**Kick-off: harvesting robot for cherry tomato trusses**

Growers can't find enough pickers for cherry tomatoes on the vine. We will build a robot that drives along a greenhouse lane on the heating pipes, cuts ripe trusses and lays them in crates. We plan 50 a year, leased to nurseries whose own fitters keep them running with ordinary tools. Works cost should stay under 70,000 euros each.

**Site**
- Pipes are 51 mm across at 550 mm centres, tops 160 mm above the lane floor. At the row end they lie on the concrete path. The machine must change lanes by itself.
- It may be 900 mm wide and 2.75 m long, and weigh 500 kg without fruit.
- The air is warm and humid. Expect drips, sap and disinfectant.

**Work**
- Trusses weigh up to 0.5 kg. Stalks are up to 650 mm from the lane's middle, on both sides, 1.0 to 1.45 m above the lane floor. A cut truss must not fall.
- Whatever cuts must be disinfected between plants without help.
- It carries six vented crates, 600 x 400 x 140 mm, which stack at 130 mm, with 68 kg of fruit in all. A trolley with a tongue 260 mm wide takes the full stack away.
- Travel in the lane is 0.6 m/s.
- Other tools will follow: provide an ISO 9409-1-31.5-4-M5 flange rated for 4 kg, tool included.

**Power and people**
- Supply is 48 V from packs that one person changes by hand, with four hours between changes.
- Workers share lane and path. The machine must stop before it hurts anyone, and stop controls must be in reach at both ends.
- A worker must be able to push or pull it by hand with 400 N.

Processes and suppliers are open.

## Design

**What the lane asks for**

With 400 kg of machine, 68 kg of fruit and 8 kg of crates, each of four rollers carries 476 × 9.81 / 4 = 1.17 kN on average. To start at 0.5 m/s² takes 238 N, and rolling at 2 % of the weight another 93 N, so 331 N in all. Each stalk must be cut and held in one action. The 400 N hand load acts at handle height, so its lever to the frame matters.

**Six crates in 2.75 m**

End to end, six crates take 3.6 m. Two rows of three take 1.8 m and leave too little for arm and batteries, and no arm of this size reaches the far ones. So I stack them at the rear and bring one at a time to the arm. The order along the cart is batteries, arm, working crate, stack. This comes to 2,466 mm from the handlebar's bracket to the rear safety edge.

**Pipes and path need different wheels**

In the lane, four 100 mm steel rollers run on the pipes. Their coned flanges leave 9 mm of play a side and steer the cart on. One 400 W gearmotor on the rear axle gives 500 N rated against the 331 N.

On the path, four steered drive units would need eight motors. Four 203 mm mecanum wheels need four, and the price aim settles it. They stand outside the pipes and hang free in the lane. On the path the rollers are 47.5 mm up, so the cart climbs only 3.5 mm onto a 51 mm pipe. Mecanum drive needs all four wheels loaded, so the front pair sits on a swing axle that rocks 1° each way, about 6 mm at the wheel.

**An arm that folds inside the width**

A cross slide would have to telescope out of a 900 mm machine to both sides, and could not turn its cutter round a stem. I take six rotary axes, with links of 305 and 300 mm and the shoulder 1,120 mm above the lane floor. The blade tips lie 316 mm beyond the wrist centre. At the worst corner, 650 mm out and 1.45 m up, with the stalk at mid-edge, 18 mm behind the tips, the wrist centre is 352 mm out and 330 mm up, which needs 482 of 605 mm.

With 4 kg at the flange and the arm level, from estimated link masses:

- J2: (6 × 0.15 + 2.7 × 0.35 + 2.4 × 0.52 + 0.9 × 0.62 + 4 × 0.675) × 9.81 = 62 N m, of 67 rated and 167 peak.
- J3: (2.7 × 0.04 + 2.4 × 0.22 + 0.9 × 0.31 + 4 × 0.37) × 9.81 = 23 N m, of 34.
- J5: hand and truss ask (0.9 × 0.02 + 1 × 0.18 + 0.5 × 0.316) × 9.81 = 3.5 N m, of 5.4. A full 4 kg must have its centre within about 60 mm of the flange.
- J4 sees the same 3.5 N m crosswise, of 15. J6 turns a nearly balanced hand.
- J1 carries no weight in torque. Its 44 N m turns about 3.3 kg m² at 13 rad/s².

All six use strain-wave reducers with their own crossed roller bearings. J1, J2 and J4 have frameless motors behind the reducer. J3 and J5 have housed motors in the link and a short belt, which keeps the elbow and wrist narrow. Every axis has a brake.

**Cut and hold in one stroke**

Two hardened 420 blades close on one pivot and reach 48 mm past it. A 200 N push rod works both through links. When shut, each blade gets 2.55 N m, or 85 N at mid-edge, 30 mm from the pivot. Ribbed EPDM pads beside the edges grip the stalk on the fruit's side. I estimate about 10 N on a 5 mm stalk. A separate gripper would need another motor at the end of the arm. Between plants the scissors dip in a cup of disinfectant ahead of the arm. Four cameras on a mast look for ripe trusses on both sides, and one on the hand, with a lamp, guides the cut.

**Swapping crates**

A two-post lift raises the stack. Two gates swing under the crates' rims and hold the full ones, and below them the next empty one, while the tray drops away with the rest. Fixed shelves would need no lift, but each would need free height above it for the hand.

Fruit, crates and a carriage of about 7 kg weigh 83 × 9.81 = 814 N, of 1,100 rated. Two belts on one shaft keep the tray level. Beyond the posts, each fork's upright is 31 x 4 mm and carries about 63 N m, or 98 MPa on the upright alone. The tray is open behind, 280 mm wide, for the 260 mm tongue.

A puller on two belts brings the working crate forward by 730 mm. The crates' weight presses each gate's ribs against its arm, so the gate motors don't hold it.

**Fifty a year, without moulds**

- Chassis and body frame: laser-cut S235 plate and sawn 40 mm tube, welded and powder coated. The laser cuts the slots, and most bolt holes are drilled in a jig.
- Panels: mostly bent 2 mm sheet, in galvanised, stainless or coated steel.
- Arm links: A356 sand castings with one core each, 1.5° of draft and walls of about 6 mm, then milled at the joints. Milling from solid would waste most of the block, and die-casting tools don't pay at 50.
- Arm covers: PA12 with walls of mostly 2.5 mm, printed and painted, on gaskets.
- Posts and lift guards: aluminium, to save mass.
- Bought: reducers, motors, wheels, guides, belts, bearings, scanners and controls.

**Power, cables and water**

Two 48 V, 25 Ah packs slide in behind a front door. Motor cables run inside the arm, through a 16 mm bore in J1. The hand's cables go outside, in a 22 mm conduit as far as the forearm and then in a 17 mm sleeve, since the wrist's cable bush has a bore of only 8 mm. The arm stands in a drained pan. A filter louvre lets air in on the left, and a filter fan blows it out on the right.

**People in the lane**

Laser scanners and 60 mm foam edges guard both ends. There are stop buttons at opposite corners, on the pendant and beside the crate lift. The scanners slow the cart to 0.15 m/s before the edge can touch. The edge gives 45 mm, and at 0.3 m/s a reaction of 0.15 s would use up all of it. At 0.15 m/s reaction takes half, and the cart must brake at 0.15² / (2 × 0.0225) = 0.5 m/s². With half the weight on the braked axle that needs a friction of 0.1.

The handlebar stands 244 mm ahead of the front edge. The scanner's stop field therefore reaches 450 mm ahead of that edge. What lay below the scan would meet the edge at 0.6 m/s, where reaction alone takes 0.6 × 0.15 = 0.09 m, twice what the edge gives. So the scanners hang upside down and look out about 17 mm below the edge, 33 mm above the pipes. A lane lamp in front would blind them, so each end has just one, at the other corner. Whether the pipes trip the scanners is to be tested.

**Building and servicing it**

The welded chassis gets axles and wheels first, then the body frame with the electrics. Posts, lift, panels and a bench-built conveyor follow. The arm is built from joint cartridges, bolted down with four M10 and plugged in at its base. Then come the camera mast, batteries, bumpers, skirts with the door, guards, pendant and handlebar. A fitter reaches each of the arm's two belts by taking off one cover. The screws take hex keys, but whether a nursery's fitter can change a whole joint with ordinary tools is to be tried.

**Check against the brief**

- Pipes: met by geometry. Lane change: to be tested, above all finding and climbing the pipes.
- Width: met, 804 mm over screw heads. Length: met, 2,466 mm.
- Mass: estimated 400 kg of 500, to be weighed.
- Stalk positions: reach met at the farthest corner; stalks close to the cart are to be tested. 0.5 kg truss: torques met; finding ripe ones, grip and cut to be tested.
- Disinfection: the cup is there; its effect is to be tested.
- Six crates, 68 kg and trolley: met for lift force and tongue width. The arm can't reach about the last 100 mm of the working crate, which costs some filling. At equal depth about 68 × 500 / 600 = 57 kg fit: will that do for the buyer?
- 0.6 m/s: met on rated force.
- Flange: met. 4 kg: not shown. With its centre at the J5 limit above, J2 needs 65 of 67 N m on estimated masses. The links must be weighed, and if they come out heavier J2 needs a stronger reducer. J2 and J3 need reducers shorter than usual for their torque, which a supplier must confirm.
- Changing packs by hand: met, 10.5 kg each. Four hours: to be tested. 2 × 48 × 25 = 2,400 Wh allows a mean of 600 W.
- Hand load: the tiller sees 400 × 264 mm = 106 N m, or 21 MPa, and the bar's bracket 42 MPa. The round bar sits on a flat, so its two M6 screws take 5.6 N m of roll, about 260 MPa on top of preload, reversed between push and pull. The bar needs a saddle shaped to it, and the 5 mm plate at the tiller's foot is still to be calculated. Then both are to be tested. With the supply off it is missed: the brakes hold, and nothing releases them by hand. Travel and wheel motors need a hand release at the handlebar that springs back when let go. How it frees five brakes at once, two of them on the swing axle, is to be worked out.
- Stopping for people: for the cart, to be tested on wet pipes. When it moves sideways on the path, its flanks need edges or scanner fields of their own, which are to be worked out. For the arm it is missed: it has no touch sensing of its own and relies on the scanners, which guard only the ends. Forearm and hand need a touch-sensitive skin on the safe stop, light enough for J2, and a speed at which a touch does no harm. Both are to be worked out. The controller lets the blades open only at the stalk, over the crate and in the cup. Stop controls at both ends: met.
- Humidity, drips, sap and disinfectant: to be tested, the last above all on the 420 blades. Outlet slots in the back would be open to drips, with the crates 8 mm behind them. So the back is closed, and the fan sits behind a louvre in the right side panel. Cooling through the one louvre on the left is to be tested.
- Works cost: not costed, so the 70,000 euros aren't shown. Parts and labour must be priced before release. Mecanum wheels, sand castings, sheet metal and printed covers serve it.
- Still open: with five full crates held up, the stack reaches 1,942 mm. The upper crates need a frame against falling, and tipping with the stack up is to be worked out.

**Next**

The arm's skin, the flanks' guards, the stack's frame, the bar's saddle and the brake releases aren't yet in the model that follows. All seven items hold up its release.

1. Try the scanners above the pipes and time the cart's stop.
2. Fit the arm's skin and set its speed, and guard the cart's flanks.
3. Frame the stack and work out tipping.
4. Test the cooling.
5. Calculate the plate at the tiller's foot, fit the brake releases and the bar's saddle, and try 400 N.
6. Hear the buyer on filling.
7. Weigh the arm's links, and price parts and labour.

design.py (build123d, millimetres) builds the pieces and their assembly, and ends with product, the parts list, where each made piece names the folder of its shop programs. Its other words: bodies: what moves as one, the first standing still; joins: how the copies of a body hold; joints: a tree, each at 0 in the pose drawn; flexible: thin and springy; stops: copies that meet at the end of a range; loops: pins that close a linkage; couples: gears, screws, belts and cables; cables: drawn only; order: each copy with the way it comes from, and how far; show: about six seconds of the product at work; prop: only held or worked on; in_place: wound, tied or threaded where it sits; carries: the load of its use; yearly: how many are made in a year; spec: the ratings, loads, sizes and flows of such a product; drives: what moves each axis; tools: tool points with their payload; unit: two parts of one bought reducer or screw. Part 1 of 8:

FILE: design.py
"""A pipe-rail cart with a six-axis arm, which cuts cherry tomato trusses into six crates."""
import math
from bisect import bisect
from functools import cache
from typing import NamedTuple

from build123d import *


# ---------------------------------------------------------------- fasteners and fits
PITCH = {2: 0.4, 2.5: 0.45, 3: 0.5, 4: 0.7, 5: 0.8, 6: 1, 8: 1.25, 10: 1.5}  # ISO 261 coarse
CLEARANCE = {2: 2.4, 2.5: 2.9, 3: 3.4, 4: 4.5, 5: 5.5, 6: 6.6, 8: 9, 10: 11}  # ISO 273 medium
CAP_HEAD = {2: 3.8, 2.5: 4.5, 3: 5.5, 4: 7, 5: 8.5, 6: 10, 8: 13, 10: 16}  # ISO 4762
BUTTON_HEAD = {3: 5.7, 4: 7.6, 5: 9.5, 6: 10.5, 8: 14}  # ISO 7380
RIVET_NUTS = {4: (6, 9), 5: (7, 10), 6: (9, 12)}  # thin-head rivet nuts: hole, length as set
BEARINGS = {"688": (8, 16, 5, 10.6), "6800": (10, 19, 5, 12.9), "6802": (15, 24, 5, 17.9), "6803": (17, 26, 5, 19.9), "6805": (25, 37, 7, 28.8), "6808": (40, 52, 7, 43.8)}  # bore, outside, width, inner ring
PRESS, TIGHT, SLIP, LEAD_IN = 0.02, 0.012, 0.04, 0.5  # TIGHT: the interference of thin bearings and hubs
X, Y, Z = Vector(1, 0, 0), Vector(0, 1, 0), Vector(0, 0, 1)
HERE, SIDES, CUT = Location(), (-1, 1), Mode.SUBTRACT


class Bolts(NamedTuple):
    """Like screws: the spots under their heads, the way that the heads face, and the thickness that they clamp."""
    head: str
    d: float
    length: float
    grip: float
    out: Vector
    spots: list

    def places(self, frame=HERE):
        return [frame * Plane(spot, z_dir=self.out).location for spot in self.spots]

    def moved(self, frame):
        return self._replace(out=Plane(self.places(frame)[0]).z_dir, spots=[place.position for place in self.places(frame)])


def circle_of(count, pcd, z=0, start=0):
    return [Vector(pcd / 2, 0, z).rotate(Axis.Z, start + 360 * k / count) for k in range(count)]


def grid(xs, ys, zs):
    return [Vector(x, y, z) for x in xs for y in ys for z in zs]


def both(value, middle=0):
    return middle - value, middle + value


# ---------------------------------------------------------------- features
DRILLED, BORED = [], []  # holes as (spot, way out, diameter, depth, thread depth) and bores as (place, steps); the programs read them


def axis_plane(axis, at):
    """The sketch plane across an axis: (y, z) for "x", (x, z) for "y", (x, y) for "z"."""
    return {"x": Plane.YZ.offset(at), "y": Plane.XZ.offset(-at), "z": Plane.XY.offset(at)}[axis]


def pull(sketch, axis, start, end, mode=Mode.ADD):
    extrude(sketch, end - start, dir={"x": X, "y": Y, "z": Z}[axis], mode=mode)


def block(xs, ys, zs, mode=Mode.ADD):
    with Locations((sum(xs) / 2, sum(ys) / 2, sum(zs) / 2)):
        Box(abs(xs[1] - xs[0]), abs(ys[1] - ys[0]), abs(zs[1] - zs[0]), mode=mode)


def outline(points, plane):
    """A polygon; a third number rounds that corner."""
    with BuildSketch(plane) as sketch:
        Polygon(*[point[:2] for point in points], align=None)
        for u, v, radius in (point for point in points if len(point) > 2):
            fillet(sketch.vertices().sort_by_distance((u, v, 0))[0], radius)
    return sketch.sketch


def prism(points, axis, span, mode=Mode.ADD):
    pull(outline(points, axis_plane(axis, span[0])), axis, *span, mode)


def pads(size, radius, spots, axis, span, mode=Mode.ADD):
    """Rounded rectangles; slots where the radius is half the width."""
    with BuildSketch(axis_plane(axis, span[0])) as sketch:
        with Locations(*spots):
            if radius == min(size) / 2:
                SlotOverall(max(size), min(size), rotation=90 * (size[1] > size[0]))
            else:
                RectangleRounded(*size, radius)
    pull(sketch.sketch, axis, *span, mode)


def rounds(d, spots, axis, span, mode=Mode.ADD):
    with BuildSketch(axis_plane(axis, span[0])) as sketch:
        with Locations(*spots):
            Circle(d / 2)
    pull(sketch.sketch, axis, *span, mode)


def turned(profile, mode=Mode.ADD):
    """A body about z from (diameter, z) corners; a third number chamfers that corner."""
    with BuildSketch(Plane.XZ) as sketch:
        Polygon(*[(point[0] / 2, point[1]) for point in profile], align=None)
        for d, z, size in (point for point in profile if len(point) > 2):
            chamfer(sketch.vertices().sort_by_distance((d / 2, z, 0))[0], size)
    revolve(sketch.sketch, Axis.Z, mode=mode)


def ring(outside, inside, z0, z1):
    turned([(inside, z0), (outside, z0), (outside, z1), (inside, z1)])


def bend_radius(thickness):
    return thickness if thickness < 3 else 1.5 * thickness


def folded(line, thickness, axis, span):
    """Bent sheet: the metal lies to the left of the line."""
    points = [Vector(*point) for point in line]
    lefts = [Z.cross(b - a).normalized() for a, b in zip(points, points[1:])]
    near, far = [line[0]], [tuple(points[0] + lefts[0] * thickness)[:2]]
    for point, a, b in zip(points[1:], lefts, lefts[1:]):
        inner, turns_left = bend_radius(thickness), a.cross(b).Z > 0
        corner = point + (a + b) * (thickness / (1 + a.dot(b)))
        near.append((point.X, point.Y, inner + thickness * turns_left))
        far.append((corner.X, corner.Y, inner + thickness * (not turns_left)))
    prism([*near, line[-1], tuple(points[-1] + lefts[-1] * thickness)[:2], *far[::-1]], axis, span)


def box_tube(size, wall, axis, span, at=(0, 0)):
    pads(size, wall + 1, [at], axis, span)
    pads((size[0] - 2 * wall, size[1] - 2 * wall), 1, [at], axis, span, CUT)


def holes(d, depth, out, spots, thread=0):
    """Holes from the spots into the piece; a thread is drawn at its major diameter, over its tap drill."""
    DRILLED.extend((Vector(spot), out, d, depth, thread) for spot in spots)
    steps = [(d, thread), (d - PITCH[d], depth)] if 0 < thread < depth else [(d, depth)]
    for across, deep in steps:
        with Locations(*[Plane(spot, z_dir=out) for spot in spots]):
            Cylinder(across / 2, deep, align=(Align.CENTER, Align.CENTER, Align.MAX), mode=CUT)


def clear(*patterns, sunk=0):
    for bolts in patterns:
        holes(CLEARANCE[bolts.d], bolts.grip, bolts.out, bolts.spots)
        if sunk:
            holes(CAP_HEAD[bolts.d] + 1, sunk, bolts.out, [spot + bolts.out * sunk for spot in bolts.spots])


def tapped(*patterns, through=0):
    for bolts in patterns:
        thread = through or bolts.length - bolts.grip + 2 * PITCH[bolts.d]
        holes(bolts.d, through or thread + 2 * PITCH[bolts.d], bolts.out, [spot - bolts.out * bolts.grip for spot in bolts.spots], thread)


def nutted(*patterns, wall):
    """Holes for rivet nuts, in a wall that is too thin for a thread."""
    for bolts in patterns:
        holes(RIVET_NUTS[bolts.d][0], wall, bolts.out, [spot - bolts.out * bolts.grip for spot in bolts.spots])


def threads(*patterns, through=0):
    """The tapped holes of a bought unit, for the parts list."""
    return [{"male": False, "d": b.d, "pitch": PITCH[b.d], "from": spot - b.out * b.grip, "to": spot - b.out * (b.grip + through if through else b.length + 2 * PITCH[b.d])} for b in patterns for spot in b.spots]


def fine_thread(male, d, pitch, start, end):
    return [{"male": male, "d": d, "pitch": pitch, "from": [0, 0, start], "to": [0, 0, end]}]


# ---------------------------------------------------------------- standard parts
@cache
def make_screw(head, d, length):
    across, high = (CAP_HEAD[d], d) if head == "cap" else (BUTTON_HEAD[d], 0.55 * d)
    crown = [(across, high, 0.1 * d)] if head == "cap" else [(across, 0.15 * high), (0.9 * across, 0.4 * high), (0.7 * across, 0.75 * high), (0.8 * d, high)]
    with BuildPart() as screw:
        turned([(0, -length), (d, -length, 0.1 * d), (d, 0), (across, 0), *crown, (0, high)])
        with BuildSketch(Plane.XY.offset(high)):
            RegularPolygon((0.4 if head == "cap" else 0.31) * d, 6, major_radius=False)
        extrude(amount=-0.55 * high, mode=CUT)
    return screw.part


@cache
def make_pin(d, length):
    with BuildPart() as pin:
        turned([(0, 0), (d, 0, 0.1 * d), (d, length, 0.1 * d), (0, length)])
    return pin.part


@cache
def make_nut(d, across, high):
    with BuildPart() as nut:
        with BuildSketch():
            RegularPolygon(across / 2, 6, major_radius=False)
            Circle(d / 2, mode=CUT)
        extrude(amount=high)
    return nut.part


def rivet_thread(d):
    return 1.25 * d - RIVET_NUTS[d][1], -RIVET_NUTS[d][1]


@cache
def make_rivet_nut(d):
    hole, (top, bottom) = RIVET_NUTS[d][0] + PRESS, rivet_thread(d)
    with BuildPart() as nut:
        turned([(d + 0.5, 0), (hole, 0), (hole, bottom, 0.4), (d, bottom), (d, top), (d + 0.5, top)])  # setting swells a collar behind the wall
    return nut.part


def make_bearing_ring(name, outer):
    bore, outside, width, inner_ring = BEARINGS[name]
    race = [(inner_ring + 0.2 * outer + rise, width / 2 + k * (0.5 + 0.05 * outer)) for rise, k in ((0, 1), (1.2, 1), (1.2, -1), (0, -1))]
    with BuildPart() as bearing:
        if outer:
            turned([(inner_ring + 0.2, 0.3), (outside - 3, 0.3), (outside - 3, 0), (outside, 0), (outside, width), (outside - 3, width), (outside - 3, width - 0.3), (inner_ring + 0.2, width - 0.3), *race])
        else:
            turned([(inner_ring, 0), (bore, 0), (bore, width), (inner_ring, width), *race])
    return bearing.part


@cache
def make_pulley(d, bore, width):
    # a flanged toothed pulley, drawn plain at its tips
    with BuildPart() as pulley:
        half = width / 2 + 0.25
        turned([(bore, -half - 0.75), (d + 3, -half - 0.75), (d + 3, -half), (d, -half), (d, half), (d + 3, half), (d + 3, half + 0.75), (bore, half + 0.75)])
    return pulley.part


@cache
def make_belt(d0, d1, centres, width, thickness):
    """A toothed belt round a pulley at the origin and one on +x."""
    with BuildPart() as belt:
        for grow, mode in ((thickness, Mode.ADD), (0, CUT)):
            r0, r1 = d0 / 2 + grow, d1 / 2 + grow
            sin = (r0 - r1) / centres
            cos = math.sqrt(1 - sin * sin)
            with BuildSketch():
                with BuildLine():
                    a = ThreePointArc((r0 * sin, r0 * cos), (-r0, 0), (r0 * sin, -r0 * cos))
                    b = ThreePointArc((centres + r1 * sin, -r1 * cos), (centres + r1, 0), (centres + r1 * sin, r1 * cos))
                    Line(a @ 1, b @ 0)
                    Line(b @ 1, a @ 0)
                make_face()
            extrude(amount=width / 2, both=True, mode=mode)
    return belt.part


# ================================================================ the arm
# A link's x runs along it, z along its pitch axis, and y to the side that it folds toward. Belts lie on +z, cables on -z.
ARM_AT = Vector(0, 210, 775)
SHOULDER_HEIGHT, UPPER_LENGTH, ELBOW_OFFSET, FOREARM_LENGTH, FLANGE_REACH = 345, 305, 10, 300, 70
POSE = {"J1": -143, "J2": 54, "J3": 111, "J4": 0, "J5": 15, "J6": 0}
LIMITS = {"J1": (-170, 170), "J2": (-120, 120), "J3": (-125, 155), "J4": (-270, 270), "J5": (-120, 120), "J6": (-360, 360)}
BASE = Pos(ARM_AT)
SHOULDER = BASE * Rot(0, 0, POSE["J1"] + 90) * Plane((0, 0, SHOULDER_HEIGHT), x_dir=Z, z_dir=Y).location
UPPER = SHOULDER * Rot(0, 0, POSE["J2"])
ELBOW = UPPER * Pos(UPPER_LENGTH, 0, 0) * Rot(0, 0, POSE["J3"])
FOREARM = ELBOW * Pos(0, -ELBOW_OFFSET, 0) * Rot(POSE["J4"], 0, 0)
WRIST = FOREARM * Pos(FOREARM_LENGTH, 0, 0) * Rot(0, 0, POSE["J5"])
HAND = WRIST * Pos(FLANGE_REACH, 0, 0) * Rot(POSE["J6"], 0, 0)
ALONG_X, FLIP = Plane.YZ.location, Rot(180, 0, 0)

DRAFT, CAST_WALL, COVER_WALL, JOINT_GAP, TINE_RELIEF, SEAM = 1.5, 6, 2.5, 1, 1, 0.4
BASE_D, BASE_HEIGHT, BASE_FOOT, FOOT_HEIGHT, BASE_BOLT_SQUARE = 168, 180, 184, 14, 150
SHOULDER_FOOT = BASE_HEIGHT + JOINT_GAP - SHOULDER_HEIGHT
BARREL_D, BARREL_HALF, ELBOW_HALF, ELBOW_LENGTH, WRIST_D, WRIST_HALF = 120, 52, 49, 135, 80, 32
NOSE_D, NOSE_RING_D, NOSE_RING = 51, 60, (58, 68)
# rows: place along the link, half thickness, half width, corner radius, middle
SHOULDER_ROWS = ((SHOULDER_FOOT, 85, 84, 81, 0), (-135, 83, 84, 78, 0), (-100, 70, 86, 56, 0), (-70, 60, 88, 38, 0), (-30, 61, 90, 28, 0), (0, 62, 90, 27, 0))
UPPER_ROWS = ((20, 50, 49, 10, 0), (50, 46, 50, 13, 0), (76, 43, 51, 17, 0), (100, 43, 61, 22, 0), (130, 46, 75, 24, 0), (175, 49, 78, 24, 0), (250, 51, 78, 24, 0), (UPPER_LENGTH, 52, 78, 24, 0))
ELBOW_ROWS = ((0, 52, ELBOW_HALF, 5, 0), (30, 52, ELBOW_HALF, 5, -1), (80, 48, ELBOW_HALF, 10, -7), (ELBOW_LENGTH, 46, ELBOW_HALF, 14, -ELBOW_OFFSET))
FOREARM_ROWS = ((ELBOW_LENGTH + JOINT_GAP, 46, 49, 14, 0), (175, 45, 56, 18, 0), (250, 43, 56, 18, 0), (FOREARM_LENGTH, 42, 56, 18, 0))
CHEEK, TINE, FORK = (BARREL_HALF + JOINT_GAP, 66), (ELBOW_HALF + JOINT_GAP, 58), (WRIST_HALF + JOINT_GAP, 40)  # inner face, cover seat
SHOULDER_COVER_FROM, UPPER_COVER_FROM, FOREARM_COVER_FROM, ELBOW_COVER_AT, ELBOW_COVER_HALF = -142, 104, 146, -41, 37
SADDLE = [(-115, -95), (-63, -14, 40), (-63, 14, 40), (-115, 95), (80, 95), (80, -95)]
SHOULDER_LUG = [(7, 78), (7, 93), (14, 93), (34, 82), (34, 78)]  # on its front, above the foot
UPPER_GAP = [(196, -70), (200, -3, 20), (160, 27, 60), (85, 62), (380, 62), (380, -70)]
FOREARM_GAP = [(232, -60), (246, -20, 20), (246, 20, 20), (232, 60), (360, 60), (360, -60)]
SHOULDER_FLOOR, SHOULDER_MOUTH, SHOULDER_BORE, FOREARM_ROOT, FOREARM_MOUTH, FOREARM_BORE = 10, 74, 44, 8, 48, 26
CABLE_WINDOW = 26
SHOULDER_WINDOW, UPPER_WINDOW, FOREARM_WINDOW = (-108, 0), (125, -12), (176, 0)
SHOULDER_LID, FOREARM_LID, LID = -86, 238.5, 4.5  # where the plugs sit in the two mouths
GASKET = (1, 0.8)  # free and squeezed
ELBOW_PLUG = Plane((28, -50, 0), z_dir=-Y).location


class Reducer(NamedTuple):
    """A strain-wave unit with its crossed roller bearing, lip seal and rear cover. Its output face is z = 0, its body below."""
    flange: float
    case: float
    output: float
    length: float
    seat: float  # the flange's underside
    bore: float
    shaft: float
    disc: float  # the output's thickness
    wave: float  # the wave generator's reach from the rear face
    cover: float
    register: float  # the rear cover's bore, which centres the motor; 0 if it is closed
    spigot: float  # on the output, centres the link; 0 where a pilot goes through the link into the bore
    fixing: Bolts
    drive: Bolts
    dowel: float

    @property
    def floor(self):
        """z at which the flexspline and the wave generator end."""
        return self.cover + 0.5 - self.length


def reducer(outside, inside, fixing, drive, dowel):
    (count, d, screw, pcd, grip), (head, out_count, out_d, out_screw, out_pcd, wall) = fixing, drive
    return Reducer(*outside, *inside, Bolts("cap", d, screw, grip, Z, circle_of(count, pcd, grip - outside[4], 180 / count)),
                   Bolts(head, out_d, out_screw, wall, Z, circle_of(out_count, out_pcd, wall, 180 / out_count)), dowel)


SPIGOT, PILOT_FLANGE, PILOT_FIT = 2.5, 2, 0.02  # a spigot is PILOT_FIT under its H7 bore
GEAR_32 = reducer((138, 113, 96, 44, 16, 18, 25), (18, 19, 9, 60, SHOULDER_BORE), (8, 5, 16, 125, 8), ("cap", 8, 6, 20, 62, SHOULDER_FLOOR), 5)  # J1: its bearing takes 290 N m of tilt
GEAR_25 = reducer((107, 86, 72, 34, 13, 18, 25), (13, 19, 5, 60, 0), (8, 4, 14, 97, 7), ("cap", 8, 5, 25, 58, CHEEK[1] - CHEEK[0] + PILOT_FLANGE), 4)  # J2
GEAR_20 = reducer((90, 70, 58, 29, 10, 26, 10), (11, 13, 3, 0, 0), (8, 3, 10, 81, 5), ("cap", 8, 4, 20, 46, TINE[1] - TINE[0] + PILOT_FLANGE), 3)  # J3
GEAR_17 = reducer((79, 62, 48, 28, 11, 13, 17), (11, 11, 3, 40, FOREARM_BORE), (6, 3, 12, 71, 6), ("cap", 6, 4, 14, 36, FOREARM_ROOT), 3)  # J4
GEAR_14 = reducer((68, 52, 42, 19, 7.5, 22, 8), (7, 9.5, 2, 0, 0), (6, 2.5, 8, 60, 3.5), ("button", 6, 3, 14, 32, FORK[1] - FORK[0] + PILOT_FLANGE), 3)  # J5, the flat series
GEAR_11 = reducer((50, 39, 30, 18, 6, 0, 5), (7, 7, 2, 16, 8), (4, 2, 8, 44.5, 4), ("cap", 4, 3, 8, 14, 3), 3)  # J6
BEHIND_J1 = Pos(0, 0, GEAR_25.length - GEAR_32.length)  # J1 has the motor of J2, behind a longer reducer
TOOL_FLANGE = 9
# where each output face lies in the link that holds the reducer, or in the one that it turns
J1_IN_BASE = Pos(0, 0, BASE_HEIGHT + JOINT_GAP)
J1_IN_SHOULDER = Pos(SHOULDER_FOOT, 0, 0) * ALONG_X
J2_SEAT, J3_SEAT, J5_SEAT = Pos(0, 0, CHEEK[0]), Pos(0, 0, TINE[0]), Pos(0, 0, FORK[0])
J4_IN_FOREARM = Pos(ELBOW_LENGTH + JOINT_GAP, 0, 0) * ALONG_X
J4_IN_ELBOW = Pos(0, -ELBOW_OFFSET, 0) * J4_IN_FOREARM
J6_SEAT = Pos(FLANGE_REACH - TOOL_FLANGE, 0, 0) * ALONG_X
AT_ELBOW, AT_WRIST = Pos(UPPER_LENGTH, 0, 0), Pos(FOREARM_LENGTH, 0, 0)


class Servo(NamedTuple):
    """A frameless motor with its shaft, brake and encoder, stacked behind a reducer."""
    gear: Reducer
    bearing: str
    stator: float
    rotor: float
    stack: float
    brake: float
    tie_d: float
    tie_length: float
    tie_pcd: float
    brake_d: float

    @property
    def wall(self):
        return BEARINGS[self.bearing][2] + 2

    @property
    def levels(self):
        """z of the housing's front, the room's front, the cap, the brake, the encoder, and the end."""
        z = [-self.gear.length]
        for step in (self.wall, self.stack + 4, self.wall, 10, 4):
            z.append(z[-1] - step)
        return z

    @property
    def ties(self):
        return Bolts("cap", self.tie_d, self.tie_length, self.levels[0] - self.levels[3], -Z, circle_of(4, self.tie_pcd, self.levels[3]))

    @property
    def brake_bolts(self):
        return Bolts("cap", self.brake_d, 18, self.levels[3] - self.levels[5], -Z, circle_of(3, self.brake - 8, self.levels[5], 45))


SERVO_400 = Servo(GEAR_25, "6805", 69, 42, 16, 66, 4, 45, 77, 3)
SERVO_100 = Servo(GEAR_17, "6803", 49, 30, 14, 46, 3, 40, 55, 2.5)


class BeltStage(NamedTuple):
    """A housed servo motor on a slotted plate, and the belt from it to a reducer's input."""
    at: tuple
    joint: float
    seat: float
    motor: tuple  # across, long, shaft
    pulleys: tuple
    belt: tuple  # middle, width
    bearing: str
    feet: list
    d: float

    @property
    def motor_bolts(self):
        return Bolts("button", self.d, 8, MOTOR_PLATE, Z, [spot + Vector(*self.at) for spot in circle_of(4, MOTOR_FACE[1], self.seat + MOTOR_PLATE, 45)])

    @property
    def plate_bolts(self):
        return Bolts("button", self.d, 8, MOTOR_PLATE, Z, [Vector(x, y, self.seat + MOTOR_PLATE) for x, y in self.feet])

    @property
    def pulley_span(self):
        return both(self.belt[1] / 2 + 1, self.belt[0])

    @property
    def pulley_places(self):
        return Pos(*self.at, self.belt[0]), Pos(self.joint, 0, self.belt[0])

    @property
    def centres(self):
        return math.dist(self.at, (self.joint, 0))

    @property
    def belt_place(self):
        return Pos(*self.at, self.belt[0]) * Rot(0, 0, math.degrees(math.atan2(-self.at[1], self.joint - self.at[0])))


MOTOR_PLATE, ARM_BELT = 2.5, 1.2
MOTOR_FACE, MOTOR_WELL = (30, 46), 58  # pilot and bolt circle of the 40 mm servo flange; the bore that passes it
J3_STAGE = BeltStage((147, -8), UPPER_LENGTH, TINE[1], (40, 112, 8), (24, 32), (68, 7), "6800", [(182, -26), (182, 14), (132, 26)], 4)
J5_STAGE = BeltStage((200, 0), FOREARM_LENGTH, FORK[1], (40, 80, 8), (18, 22.5), (48, 6), "688", [(228, -21), (228, 21), (165, 0)], 4)
J6_MOTOR, J6_MOTOR_FLANGE = (25, 70), 3
J6_MOTOR_BOLTS = Bolts("cap", 2, 6, J6_MOTOR_FLANGE, -Z, circle_of(4, 34, -GEAR_11.length - J6_MOTOR_FLANGE))
TRUNNIONS = {"J2": ("6808", CHEEK, 4, 10), "J3": ("6805", TINE, 4, 10), "J5": ("6802", FORK, 3, 8)}  # bearing, wall, screw
TRUNNION_FLANGE = 3
BASE_BOLTS = Bolts("cap", 10, 30, FOOT_HEIGHT, Z, grid(both(BASE_BOLT_SQUARE / 2), both(BASE_BOLT_SQUARE / 2), [FOOT_HEIGHT]))
ARM_SOCKET, SOCKET_PAD = (70, 54, (-22, 20)), (82, 102)  # flange, body, its ends; the pad on the base's back, wide and high
ARM_SOCKET_PLACE = Plane((0, BASE_FOOT / 2, 60), x_dir=X, z_dir=Y).location
ARM_SOCKET_BOLTS = Bolts("cap", 4, 10, 3, Z, grid(both(28), both(28), [3]))
TOOL_PCD, TOOL_PILOT, TOOL_RECESS, TOOL_PIN = 31.5, 40, (20, 6), 5  # ISO 9409-1-31.5-4-M5
SHOULDER_COVER_SPOTS = [(52, 0), (-6, -51), (-6, 51), (-126, -34), (-126, 34)]
UPPER_COVER_SPOTS = [(UPPER_LENGTH + 22, -35), (UPPER_LENGTH + 22, 35), (250, -40), (250, 40), (196, -39), (196, 39), (116, -30), (116, 30)]
FOREARM_COVER_SPOTS = [(FOREARM_LENGTH + 32, 0), (FOREARM_LENGTH - 18, -30), (FOREARM_LENGTH - 18, 30), (156, -32), (156, 32)]
ELBOW_COVER_BOLTS = Bolts("cap", 3, 8, 3, -X, grid([ELBOW_COVER_AT - 3], both(19), both(30)))
CLAMP_SEAT, DRESS_SEAT = (160, -48), -43  # pads for the conduit's fittings on the backs of upper arm and forearm
CLAMP_BOLTS = Bolts("cap", 4, 10, 5, -Y, grid(both(20, CLAMP_SEAT[0]), [CLAMP_SEAT[1] - 9], [0]))
DRESS_BOLTS = Bolts("button", 4, 10, 4, -Y, grid((162, 214), [DRESS_SEAT - 8], [-14]))
PAD_HEIGHT = 4


def cover_bolts(spots, seat, side):
    return Bolts("cap", 3, 12, 7, Z * side, [Vector(x, y, side * (seat + 7)) for x, y in spots])


def trunnion_place(joint):
    return Pos(0, 0, -TRUNNIONS[joint][1][1]) * FLIP


def trunnion_bolts(joint):
    bearing, _, d, length = TRUNNIONS[joint]
    return Bolts("cap", d, length, TRUNNION_FLANGE, Z, circle_of(4, BEARINGS[bearing][1] + 8, TRUNNION_FLANGE, 45))


def dowel_spot(gear):
    return Vector(math.hypot(gear.drive.spots[0].X, gear.drive.spots[0].Y), 0, 0)


# ---------------------------------------------------------------- skins
def link_section(x, thick, wide, corner, middle):
    lean = thick - wide * math.tan(math.radians(DRAFT))
    return outline([(middle + thick, 0), (middle + lean, wide, corner), (middle - lean, wide, corner), (middle - thick, 0), (middle - lean, -wide, corner), (middle + lean, -wide, corner)], axis_plane("x", x))


def evenly(rows, count=12):
    """Rows at even steps, on curves that pass through the given ones and never overshoot them."""
    rates = [[(v - u) / (b[0] - a[0]) for u, v in zip(a, b)] for a, b in zip(rows, rows[1:])]
    level = [1] + [0] * 4
    slopes = [level, *([2 * p * q / (p + q) if p * q > 0 else 0 for p, q in zip(a, b)] for a, b in zip(rates, rates[1:])), level]
    for i in range(count + 1):
        x = rows[0][0] + (rows[-1][0] - rows[0][0]) * i / count
        k = min(bisect([row[0] for row in rows], x), len(rows) - 1) - 1
        h = rows[k + 1][0] - rows[k][0]
        t = (x - rows[k][0]) / h
        yield [(1 + 2 * t) * (1 - t) ** 2 * a + t * (1 - t) ** 2 * h * p + t * t * (3 - 2 * t) * b + t * t * (t - 1) * h * q for a, b, p, q in zip(rows[k], rows[k + 1], slopes[k], slopes[k + 1])]


@cache
def skin(rows, barrel, wall=0):
    """A link's outer body, or the room a wall inside it. barrel: the row (0 or -1) that is swung round the pitch axis, or None."""
    sections = [link_section(x, thick - wall, wide - wall, max(corner - wall, 3), middle) for x, thick, wide, corner, middle in evenly(rows)]
    with BuildPart() as body:
        loft(sections)
        if barrel is not None:
            half = split(sections[barrel], Plane.XZ, Keep.TOP if barrel else Keep.BOTTOM, mode=Mode.PRIVATE)
            revolve(half.faces(), Axis((rows[barrel][0], 0, 0), Z), 180)
    return body.part


def drum(d, half, edge):
    """A barrel about z, drafted from its middle."""
    lean = d / 2 - half * math.tan(math.radians(DRAFT))
    revolve(outline([(0, -half), (lean, -half, edge), (d / 2, 0), (lean, half, edge), (0, half)], Plane.XZ), Axis.Z)


def cover_seats(start, seat, stock):
    for side in SIDES:
        prism([(start + 1.5 * stock, side * (seat + stock)), (400, side * (seat + stock)), (400, side * 100), (start + stock / 2, side * 100)], "y", both(100), CUT)


def link_cover(rows, start, seat, spots, side):
    """The side of a link's skin, hollowed, with sunk screws; it lies on a gasket. PA12, printed and painted."""
    bolts = cover_bolts(spots, seat, side)
    with BuildPart() as room:
        add(skin(rows, -1, COVER_WALL))
        block((start + SEAM + COVER_WALL, 400), both(100), (side * (seat - 1), side * 100), Mode.INTERSECT)
        rounds(10, spots, "z", both(100), CUT)
    with BuildPart() as cover:
        add(skin(rows, -1))
        block((start + SEAM, 400), both(100), (side * (seat + GASKET[1]), side * 100), Mode.INTERSECT)
        add(room.part, mode=CUT)
        clear(bolts, sunk=25)
    return cover.part


def link_gasket(rows, start, seat, spots, pad):
    """Follows a cover's rim, with a pad under each screw"""
    outer, inner = (Pos(0, 0, -GASKET[1]) * section(skin(rows, -1, wall), Plane.XY.offset(seat + GASKET[1])) for wall in (0, COVER_WALL + 1))
    span = (seat, seat + GASKET[0])
    with BuildPart() as room:
        pull(inner, "z", *span)
        block((start + SEAM + COVER_WALL + 1, 400), both(100), span, Mode.INTERSECT)
        rounds(pad, spots, "z", span, CUT)
        for x, y in spots:
            if x < start + pad:
                block((start, x + pad / 2), (y, 3 * y), span, CUT)
    with BuildPart() as gasket:
        pull(outer, "z", *span)
        block((start + SEAM, 400), both(100), span, Mode.INTERSECT)
        add(room.part, mode=CUT)
        rounds(CLEARANCE[3], spots, "z", span, CUT)
    return gasket.part


def make_shoulder_gasket():
    return link_gasket(SHOULDER_ROWS, SHOULDER_COVER_FROM, CHEEK[1], SHOULDER_COVER_SPOTS, 28)


def make_upper_gasket():
    return link_gasket(UPPER_ROWS, UPPER_COVER_FROM, TINE[1], UPPER_COVER_SPOTS, 18)


def make_forearm_gasket():
    return link_gasket(FOREARM_ROWS, FOREARM_COVER_FROM, FORK[1], FOREARM_COVER_SPOTS, 20)


def make_shoulder_cover(side):
    with BuildPart() as cover:
        add(link_cover(SHOULDER_ROWS, SHOULDER_COVER_FROM, CHEEK[1], SHOULDER_COVER_SPOTS, side))
        rounds(GREASE_PLUG + 6, [GREASE_PLUG_AT], "z", (side * (GREASE_PLUG_SEAT - 7), side * GREASE_PLUG_SEAT))
        rounds(GREASE_PLUG, [GREASE_PLUG_AT], "z", (side * 70, side * 100), CUT)
    return cover.part


GREASE_PLUG, GREASE_PLUG_AT, GREASE_PLUG_SEAT = 18, (-126, 0), 84.6


def make_grease_plug():
    with BuildPart() as plug:
        turned([(0, -9), (GREASE_PLUG - 1, -9), (GREASE_PLUG + 1, -7), (GREASE_PLUG + 0.3, -7), (GREASE_PLUG + 0.3, 0), (25, 0), (25, 2, 1), (6, 2), (6, 0), (0, 0)])
    return plug.part


def make_upper_cover(side):
    return link_cover(UPPER_ROWS, UPPER_COVER_FROM, TINE[1], UPPER_COVER_SPOTS, side)


def make_forearm_cover(side):
    with BuildPart() as cover:
        add(link_cover(FOREARM_ROWS, FOREARM_COVER_FROM, FORK[1], FOREARM_COVER_SPOTS, side))
        if side > 0:
            top = J5_STAGE.pulley_span[1]
            rounds(10, [(FOREARM_LENGTH, 0)], "z", (top, top + 2.5), CUT)  # clears the draw screw's head
    return cover.part


def make_elbow_cover():
    with BuildPart() as cover:
        add(skin(ELBOW_ROWS, 0))
        block((-60, ELBOW_COVER_AT - GASKET[1]), both(60), both(ELBOW_COVER_HALF - SEAM), Mode.INTERSECT)
        pads((34, 46), 5, [(0, 0)], "x", (ELBOW_COVER_AT - 5, ELBOW_COVER_AT), CUT)
        clear(ELBOW_COVER_BOLTS, sunk=10)
    return cover.part


def make_elbow_gasket():
    span = (ELBOW_COVER_AT - GASKET[0], ELBOW_COVER_AT)
    with BuildPart() as gasket:
        pads((54, 2 * ELBOW_COVER_HALF - 1), 2, [(0, 0)], "x", span)
        pads((34, 46), 5, [(0, 0)], "x", span, CUT)
        rounds(CLEARANCE[3], [(spot.Y, spot.Z) for spot in ELBOW_COVER_BOLTS.spots], "x", span, CUT)
    return gasket.part


def make_lid(d):
    # a blanking plug whose ribs fold to this in the bore
    with BuildPart() as lid:
        turned([(0, 0), (d + 0.2, 0, 0.6), (d + 0.2, LID), (0, LID)])
    return lid.part


# ---------------------------------------------------------------- castings: each is an outer form less a room, then machined
def counterbore(place, steps):
    """Bores in line below a place, as (diameter, depth, is a seat); a seat has a lead-in."""
    BORED.append((place, steps))
    profile, top = [(0, 0)], 0
    for d, depth, seat in steps:
        profile += [(d + 2 * LEAD_IN, -top), (d, -top - LEAD_IN), (d, -depth)] if seat else [(d, -top), (d, -depth)]
        top = depth
    with BuildPart() as tool:
        turned([*profile, (0, -top)])
    add(place * tool.part, mode=CUT)


def fork_gap(points, inner, joint, gear, stock):
    """The room between two tines, less the machined pad that the reducer's output bears on."""
    prism(points, "z", both(inner + TINE_RELIEF))
    rounds(gear.output + 6, [(joint, 0)], "z", (inner - stock, inner + TINE_RELIEF), CUT)


def back_pad(xs, half, top, stock):
    """A seat on a link's back, cast with a ridge on the parting and milled flat."""
    with BuildPart() as pad:
        extrude(outline([(xs[0], top + 12), (xs[0], top - 3, 4), (xs[1], top - 3, 4), (xs[1], top + 12)], Plane.XY), half, both=True, taper=5)
        if not stock:
            block(xs, (top - 4, top), both(half), CUT)
    add(pad.part)


def bearing_bores(name, wall):
    _, outside, width, _ = BEARINGS[name]
    return [(outside - TIGHT, width, True), (outside - 3, wall, False)]


def reducer_seat(gear, place, pilot=12):
    counterbore(place, [(gear.flange + 1, gear.seat, False), (gear.case, gear.seat + pilot, True)])
    tapped(gear.fixing.moved(place))


def output_holes(gear, place, wall):
    """A link's face on a reducer's output: the screws, the dowel, and the bore for the spigot or the pilot."""
    counterbore(place * (FLIP if gear.spigot else Pos(0, 0, wall)), [(gear.spigot or gear.bore, wall, True)])
    clear(gear.drive.moved(place))
    holes(gear.dowel + PRESS, wall, gear.drive.moved(place).out, [(place * Pos(dowel_spot(gear) + Z * wall)).position])


def trunnion_seat(joint, at=HERE):
    bearing, (inner, outer), _, _ = TRUNNIONS[joint]
    counterbore(at * trunnion_place(joint), [(BEARINGS[bearing][0] + 3, outer - inner, True)])
    tapped(trunnion_bolts(joint).moved(at * trunnion_place(joint)), through=outer - inner)


def base_form(stock=0):
    lean = math.tan(math.radians(DRAFT))
    with BuildPart() as form:
        with BuildSketch(Plane.XY.offset(-stock)):
            RectangleRounded(BASE_FOOT, BASE_FOOT, 17)
        extrude(amount=FOOT_HEIGHT + stock, taper=DRAFT)
        revolve(outline([(0, 0), (BASE_D / 2 + BASE_HEIGHT * lean, 0), (BASE_D / 2 - stock * lean, BASE_HEIGHT + stock), (0, BASE_HEIGHT + stock)], Plane.XZ), Axis.Z)
        with BuildSketch(Plane.XY.offset(-stock)), Locations((0, BASE_FOOT / 2 - 16)):
            RectangleRounded(SOCKET_PAD[0], 40, 4)
        extrude(amount=SOCKET_PAD[1] + stock, taper=DRAFT)
        if not stock:
            block(both(SOCKET_PAD[0]), (BASE_FOOT / 2, BASE_FOOT), (0, SOCKET_PAD[1]), CUT)
    return form.part


def base_room():
    with BuildPart() as room:
        revolve(outline([(0, -30), (BASE_D / 2 - 2, -30), (BASE_D / 2 - 8, BASE_HEIGHT - 28, 8), (0, BASE_HEIGHT - 28)], Plane.XZ), Axis.Z)
        pads((SOCKET_PAD[0] - 18, 40), 5, [(0, BASE_FOOT / 2 - 31)], "z", (FOOT_HEIGHT + 4, SOCKET_PAD[1] - 8))
    return room.part


def make_arm_base():
    with BuildPart() as base:
        add(base_form())
        add(base_room(), mode=CUT)
        reducer_seat(GEAR_32, J1_IN_BASE, pilot=14)
        clear(BASE_BOLTS)
        counterbore(ARM_SOCKET_PLACE, [(ARM_SOCKET[1] + 1, 14, False)])
        tapped(ARM_SOCKET_BOLTS.moved(ARM_SOCKET_PLACE), through=12)
    return base.part


def shoulder_form(stock=0):
    with BuildPart() as form:
        add(skin(SHOULDER_ROWS, -1))
        cover_seats(SHOULDER_COVER_FROM, CHEEK[1], stock)
        extrude(outline([(SHOULDER_FOOT + x, y) for x, y in SHOULDER_LUG], Plane.XY), 9, both=True, taper=8)
    return form.part


def shoulder_room(stock=0):
    with BuildPart() as room:
        add(skin(SHOULDER_ROWS, None, CAST_WALL + 1))
        prism([(SHOULDER_FOOT + SHOULDER_FLOOR, -100), (SHOULDER_FOOT + SHOULDER_FLOOR, 100), *[(x - 9, y, *r) for x, y, *r in SADDLE[3::-1]]], "z", both(CHEEK[1] - 8), Mode.INTERSECT)
        rounds(SHOULDER_MOUTH + 12, [(0, 0)], "x", (SHOULDER_LID - 1, -55), CUT)
        rounds(SHOULDER_MOUTH, [(0, 0)], "x", (-110, -55))
        rounds(CABLE_WINDOW + 8, [SHOULDER_WINDOW], "z", (-CHEEK[1] - 15, 0))
        fork_gap(SADDLE, CHEEK[0], 0, GEAR_25, stock)
    return room.part


def make_shoulder():
    with BuildPart() as shoulder:
        add(shoulder_form())
        add(shoulder_room(), mode=CUT)
        output_holes(GEAR_32, J1_IN_SHOULDER, SHOULDER_FLOOR)
        output_holes(GEAR_25, J2_SEAT, CHEEK[1] - CHEEK[0])
        trunnion_seat("J2")
        tapped(*[cover_bolts(SHOULDER_COVER_SPOTS, CHEEK[1], side) for side in SIDES])
    return shoulder.part


def upper_form(stock=0):
    with BuildPart() as form:
        add(skin(UPPER_ROWS, -1))
        cover_seats(UPPER_COVER_FROM, TINE[1], stock)
        drum(BARREL_D, BARREL_HALF, 2)
        back_pad(both(30, CLAMP_SEAT[0]), 13, CLAMP_SEAT[1] - PAD_HEIGHT, stock)
    return form.part


def upper_room(stock=0):
    with BuildPart() as room:
        add(skin(UPPER_ROWS, None, CAST_WALL))
        prism([(0, -70), (188, -70), (192, -6, 14), (156, 20, 54), (66, 62), (0, 62)], "z", both(TINE[0] + 1), Mode.INTERSECT)
        block((0, 62), both(70), (BARREL_HALF - 22, 70), CUT)
        pads((BARREL_D - 16, BARREL_D - 16 + 0.2), BARREL_D / 2 - 8, [(0, 0)], "z", (9 - BARREL_HALF, BARREL_HALF - 22))
        rounds(MOTOR_WELL, [J3_STAGE.at], "z", both(TINE[1] + 15))
        rounds(CABLE_WINDOW + 6, [UPPER_WINDOW], "z", (-TINE[1] - 15, 0))
        fork_gap(UPPER_GAP, TINE[0], UPPER_LENGTH, GEAR_20, stock)
    return room.part


def make_upper_arm():
    with BuildPart() as upper:
        add(upper_form())
        add(upper_room(), mode=CUT)
        reducer_seat(GEAR_25, J2_SEAT)
        counterbore(Pos(0, 0, -BARREL_HALF) * FLIP, bearing_bores(TRUNNIONS["J2"][0], 10))
        output_holes(GEAR_20, AT_ELBOW * J3_SEAT, TINE[1] - TINE[0])
        trunnion_seat("J3", AT_ELBOW)
        tapped(J3_STAGE.plate_bolts, through=TINE[1] - TINE[0])
        tapped(CLAMP_BOLTS, *[cover_bolts(UPPER_COVER_SPOTS, TINE[1], side) for side in SIDES])
    return upper.part


def elbow_form():
    return skin(ELBOW_ROWS, 0)


def elbow_room():
    with BuildPart() as room:
        add(skin(ELBOW_ROWS, None, CAST_WALL + 1))
        block((40, ELBOW_LENGTH - 21), both(60), both(60), Mode.INTERSECT)
        prism([(-34, -24, 8), (-10, -43, 20), (45, -43), (45, 39), (-10, 43, 20), (-34, 24, 8)], "z", (9 - ELBOW_HALF, ELBOW_HALF - 20))
        pads((34, 46), 5, [(0, 0)], "x", (-70, -30))
    return room.part


def make_elbow():
    with BuildPart() as elbow:
        add(elbow_form())
        add(elbow_room(), mode=CUT)
        block((-60, ELBOW_COVER_AT), both(60), both(ELBOW_COVER_HALF), CUT)
        reducer_seat(GEAR_20, J3_SEAT, pilot=20)
        reducer_seat(GEAR_17, J4_IN_ELBOW)
        counterbore(Pos(0, 0, -ELBOW_HALF) * FLIP, bearing_bores("6805", 10))
        counterbore(ELBOW_PLUG * Pos(0, 0, 4), [(26, 4, False), (GREASE_PLUG, 12, False)])
        tapped(ELBOW_COVER_BOLTS)
    return elbow.part


def forearm_form(stock=0):
    with BuildPart() as form:
        add(skin(FOREARM_ROWS, -1))
        cover_seats(FOREARM_COVER_FROM, FORK[1], stock)
        back_pad((151, 225), 23, DRESS_SEAT - PAD_HEIGHT, stock)
    return form.part


def forearm_room(stock=0):
    with BuildPart() as room:
        prism([(FOREARM_ROWS[0][0] + FOREARM_ROOT, -27, 4), (170, -27), (180, -37, 6), (230, -36, 6), (238, -14), (238, 14), (230, 36, 6), (180, 37, 6), (170, 27), (FOREARM_ROWS[0][0] + FOREARM_ROOT, 27, 4)], "z", both(FORK[0] + 1))
        rounds(FOREARM_MOUTH, [(0, 0)], "x", (225, 255))
        rounds(MOTOR_WELL, [J5_STAGE.at], "z", both(FORK[1] + 15))
        pads((CABLE_WINDOW + 24, CABLE_WINDOW), CABLE_WINDOW / 2, [FOREARM_WINDOW], "z", (-FORK[1] - 15, 0))
        fork_gap(FOREARM_GAP, FORK[0], FOREARM_LENGTH, GEAR_14, stock)
    return room.part


def make_forearm():
    with BuildPart() as forearm:
        add(forearm_form())
        add(forearm_room(), mode=CUT)
        output_holes(GEAR_17, J4_IN_FOREARM, FOREARM_ROOT)
        output_holes(GEAR_14, AT_WRIST * J5_SEAT, FORK[1] - FORK[0])
        trunnion_seat("J5", AT_WRIST)
        tapped(J5_STAGE.plate_bolts, through=FORK[1] - FORK[0])
        tapped(DRESS_BOLTS, *[cover_bolts(FOREARM_COVER_SPOTS, FORK[1], side) for side in SIDES])
    return forearm.part


def wrist_form():
    with BuildPart() as form:
        drum(WRIST_D, WRIST_HALF, 2)
        revolve(outline([(20, 0), (20, NOSE_D / 2), (NOSE_RING[0] - 9, NOSE_D / 2), (NOSE_RING[0], NOSE_RING_D / 2), (NOSE_RING[1], NOSE_RING_D / 2), (NOSE_RING[1], 0)], Plane.XY), Axis.X)
    return form.part


def wrist_room():
    with BuildPart() as room:
        rounds(WRIST_D - 14, [(0, 0)], "z", (7 - WRIST_HALF, WRIST_HALF - 17))
        rounds(J6_MOTOR[0] + 9, [(0, 0)], "x", (-26, NOSE_RING[1] + 20))
    return room.part


J6_BORES = [(GEAR_11.flange + 0.4, NOSE_RING[1] - FLANGE_REACH + TOOL_FLANGE + GEAR_11.seat, False), (GEAR_11.case, 31, True)]


def make_wrist():
    with BuildPart() as wrist:
        add(wrist_form())
        add(wrist_room(), mode=CUT)
        reducer_seat(GEAR_14, J5_SEAT)
        counterbore(Pos(NOSE_RING[1], 0, 0) * ALONG_X, J6_BORES)
        tapped(GEAR_11.fixing.moved(J6_SEAT))
        counterbore(Pos(0, 0, -WRIST_HALF) * FLIP, bearing_bores("6802", 8))
    return wrist.part


# ---------------------------------------------------------------- joint parts
REAR_BOLTS = {138: SERVO_400.ties.moved(BEHIND_J1), 107: SERVO_400.ties, 79: SERVO_100.ties, 50: J6_MOTOR_BOLTS}  # by the reducer's flange


def make_reducer_case(gear):
    top, room, back = gear.fixing.grip - gear.seat, gear.output - 2.6, -gear.length
    with BuildPart() as case:
        turned([(gear.output + 0.2, -1), (gear.case - PILOT_FIT, -1), (gear.case - PILOT_FIT, top), (gear.flange, top), (gear.flange, -gear.seat), (gear.case - PILOT_FIT, -gear.seat), (gear.case - PILOT_FIT, back, LEAD_IN),
                (gear.register, back), (gear.register, back + gear.cover), (room, back + gear.cover), (room, -gear.disc - 0.1), (gear.output + 0.2, -gear.disc - 0.1)])
        clear(gear.fixing)
        if gear.register:
            tapped(REAR_BOLTS[gear.flange], through=gear.cover * (gear is GEAR_32))  # J1's pass through its rear cover, and thread locker seals them
    return case.part


def make_reducer_output(gear):
    cup, spigot, bore = gear.output - 3, gear.spigot - PILOT_FIT, gear.bore + SLIP * bool(gear.spigot and gear.bore)  # a cable sleeve is glued in with play
    face = [(bore, SPIGOT), (spigot, SPIGOT, LEAD_IN), (spigot, 0)] if gear.spigot else [(bore, 0, LEAD_IN)]
    with BuildPart() as output:
        turned([*face, (gear.output, 0, LEAD_IN), (gear.output, -gear.disc), (cup, -gear.disc), (cup, gear.floor), (cup - 1.2, gear.floor), (cup - 1.2, -gear.disc), (bore, -gear.disc)])
        holes(gear.drive.d, gear.disc, Z, [spot - Z * gear.drive.grip for spot in gear.drive.spots])
        holes(gear.dowel, DOWEL_DEPTH, Z, [dowel_spot(gear)])
    return output.part


DOWEL_DEPTH = 4  # the dowels of J2, J3 and J5 stand out of their pilots' flanges, where a puller grips them
DRIVE_PINS, DRAW_SCREWS = {10: (3, 10), 8: (2, 6)}, {10: (4, 45), 8: (3, 35)}  # by the input shaft's diameter
SHAFT_NOSE, FLAT, SET_SCREW = 2, 0.5, (3, 4)  # the nose centres the wave generator; a pulley's D bore and set screw bear on the flat


def make_wave_generator(gear):
    """In a closed unit the input shaft's nose centres it, a dowel drives it, and a screw through the shaft draws it against the shaft's flange."""
    top = gear.wave - gear.length
    with BuildPart() as generator:
        ring(gear.output - 4.6, DRAW_SCREWS[gear.shaft][0] if not gear.register else gear.shaft + SLIP, gear.floor, top)
        if not gear.register:
            d, long = DRIVE_PINS[gear.shaft]
            holes(gear.shaft + SLIP, SHAFT_NOSE + 0.2, Z, [(0, 0, top)])
            holes(d + SLIP, long / 2 + 1, Z, [(drive_pin_place(gear).position.X, 0, top)])
    return generator.part


def make_motor_housing(servo):
    """Its spigot sits in the reducer's rear cover; the front bearing is bonded, and locates the rotor."""
    front, room, cap, *_ = servo.levels
    bearing, spigot = BEARINGS[servo.bearing][1], servo.gear.register - PILOT_FIT
    with BuildPart() as housing:
        turned([(bearing - 3, front + 2), (spigot, front + 2, LEAD_IN), (spigot, front), (servo.gear.case - 1, front, LEAD_IN), (servo.gear.case - 1, cap, LEAD_IN), (servo.stator, cap, LEAD_IN), (servo.stator, room - 1),
                (servo.stator - 4, room - 1), (servo.stator - 4, room), (bearing + PILOT_FIT, room, LEAD_IN), (bearing + PILOT_FIT, front - 2), (bearing - 3, front - 2)])
        holes(CLEARANCE[servo.tie_d], front - cap, -Z, [spot + Z * servo.wall for spot in servo.ties.spots])
    return housing.part


LEAD_HOLE, WAVE_WASHER = 5, 0.8  # the washer's fitted height; free, it is 2


def lead_spot(servo):
    return Vector(0, (servo.stator - 8) / 2, servo.levels[3]).rotate(Axis.Z, 15)


def make_motor_cap(servo):
    """The rear bearing floats in it, on a wave washer."""
    _, _, cap, brake, *_ = servo.levels
    bearing = BEARINGS[servo.bearing][1]
    with BuildPart() as end:
        turned([(bearing - 7, brake), (servo.gear.case - 1, brake, LEAD_IN), (servo.gear.case - 1, cap), (servo.stator - SLIP, cap), (servo.stator - SLIP, cap + 2, LEAD_IN), (bearing + 4, cap + 2), (bearing + 4, cap),
                (bearing + PILOT_FIT, cap, LEAD_IN), (bearing + PILOT_FIT, brake + 2), (bearing - 7, brake + 2)])
        holes(CLEARANCE[servo.tie_d], servo.wall, -Z, servo.ties.spots)
        holes(LEAD_HOLE, servo.wall + 2, -Z, [lead_spot(servo)])
        tapped(servo.brake_bolts)
    return end.part


def make_wave_washer(servo):
    outside, seat, sheet = BEARINGS[servo.bearing][1] - 0.4, servo.levels[3] + 2, 0.3
    rise = WAVE_WASHER + 0.15 - sheet  # drawn 0.15 into the bearing that it presses on
    wave = [(outside / 4 * k, seat + rise * (1 - k % 2)) for k in range(-3, 4)]
    with BuildPart() as washer:
        prism([*wave, *[(x, z + sheet) for x, z in wave[::-1]]], "y", both(outside))
        turned([(outside - 4, seat - 1), (outside, seat - 1), (outside, seat + 2), (outside - 4, seat + 2)], Mode.INTERSECT)
    return washer.part

def make_rotor_shaft(servo):
    _, room, cap, _, _, end = servo.levels
    gear, nose, seat, back = servo.gear, servo.gear.wave - servo.gear.length, servo.gear.shaft + TIGHT, cap + WAVE_WASHER
    with BuildPart() as shaft:
        turned([(gear.bore + 1, nose), (seat, nose, LEAD_IN), (seat, room), (gear.shaft + 2.5, room), (gear.shaft + 2.5, back), (seat, back), (seat, end, LEAD_IN), (gear.bore + 1, end)])
    return shaft.part


def make_stator(servo):
    with BuildPart() as stator:
        ring(servo.stator, servo.rotor + 1, servo.levels[1] - 1, servo.levels[1] - 1 - servo.stack)
    return stator.part


def make_rotor(servo):
    with BuildPart() as rotor:
        ring(servo.rotor, servo.gear.shaft + 2.5 + SLIP, servo.levels[1] - 1, servo.levels[1] - 1 - servo.stack)
    return rotor.part


def stacked_body(servo, top, bottom):
    with BuildPart() as body:
        turned([(servo.gear.shaft + 1, top), (servo.brake, top), (servo.brake, bottom), (servo.brake - 14, bottom), (servo.brake - 14, top - 2), (servo.gear.shaft + 1, top - 2)])
        holes(CLEARANCE[servo.brake_d], 14, -Z, servo.brake_bolts.spots)
        holes(LEAD_HOLE, 14, Z, [lead_spot(servo)])
    return body.part


def make_brake(servo):
    return stacked_body(servo, *servo.levels[3:5])


ENCODER_COVER, HARNESS_WAY = 2.5, (14.5, 7)  # thick at its screws; half width and depth of the channel on its back
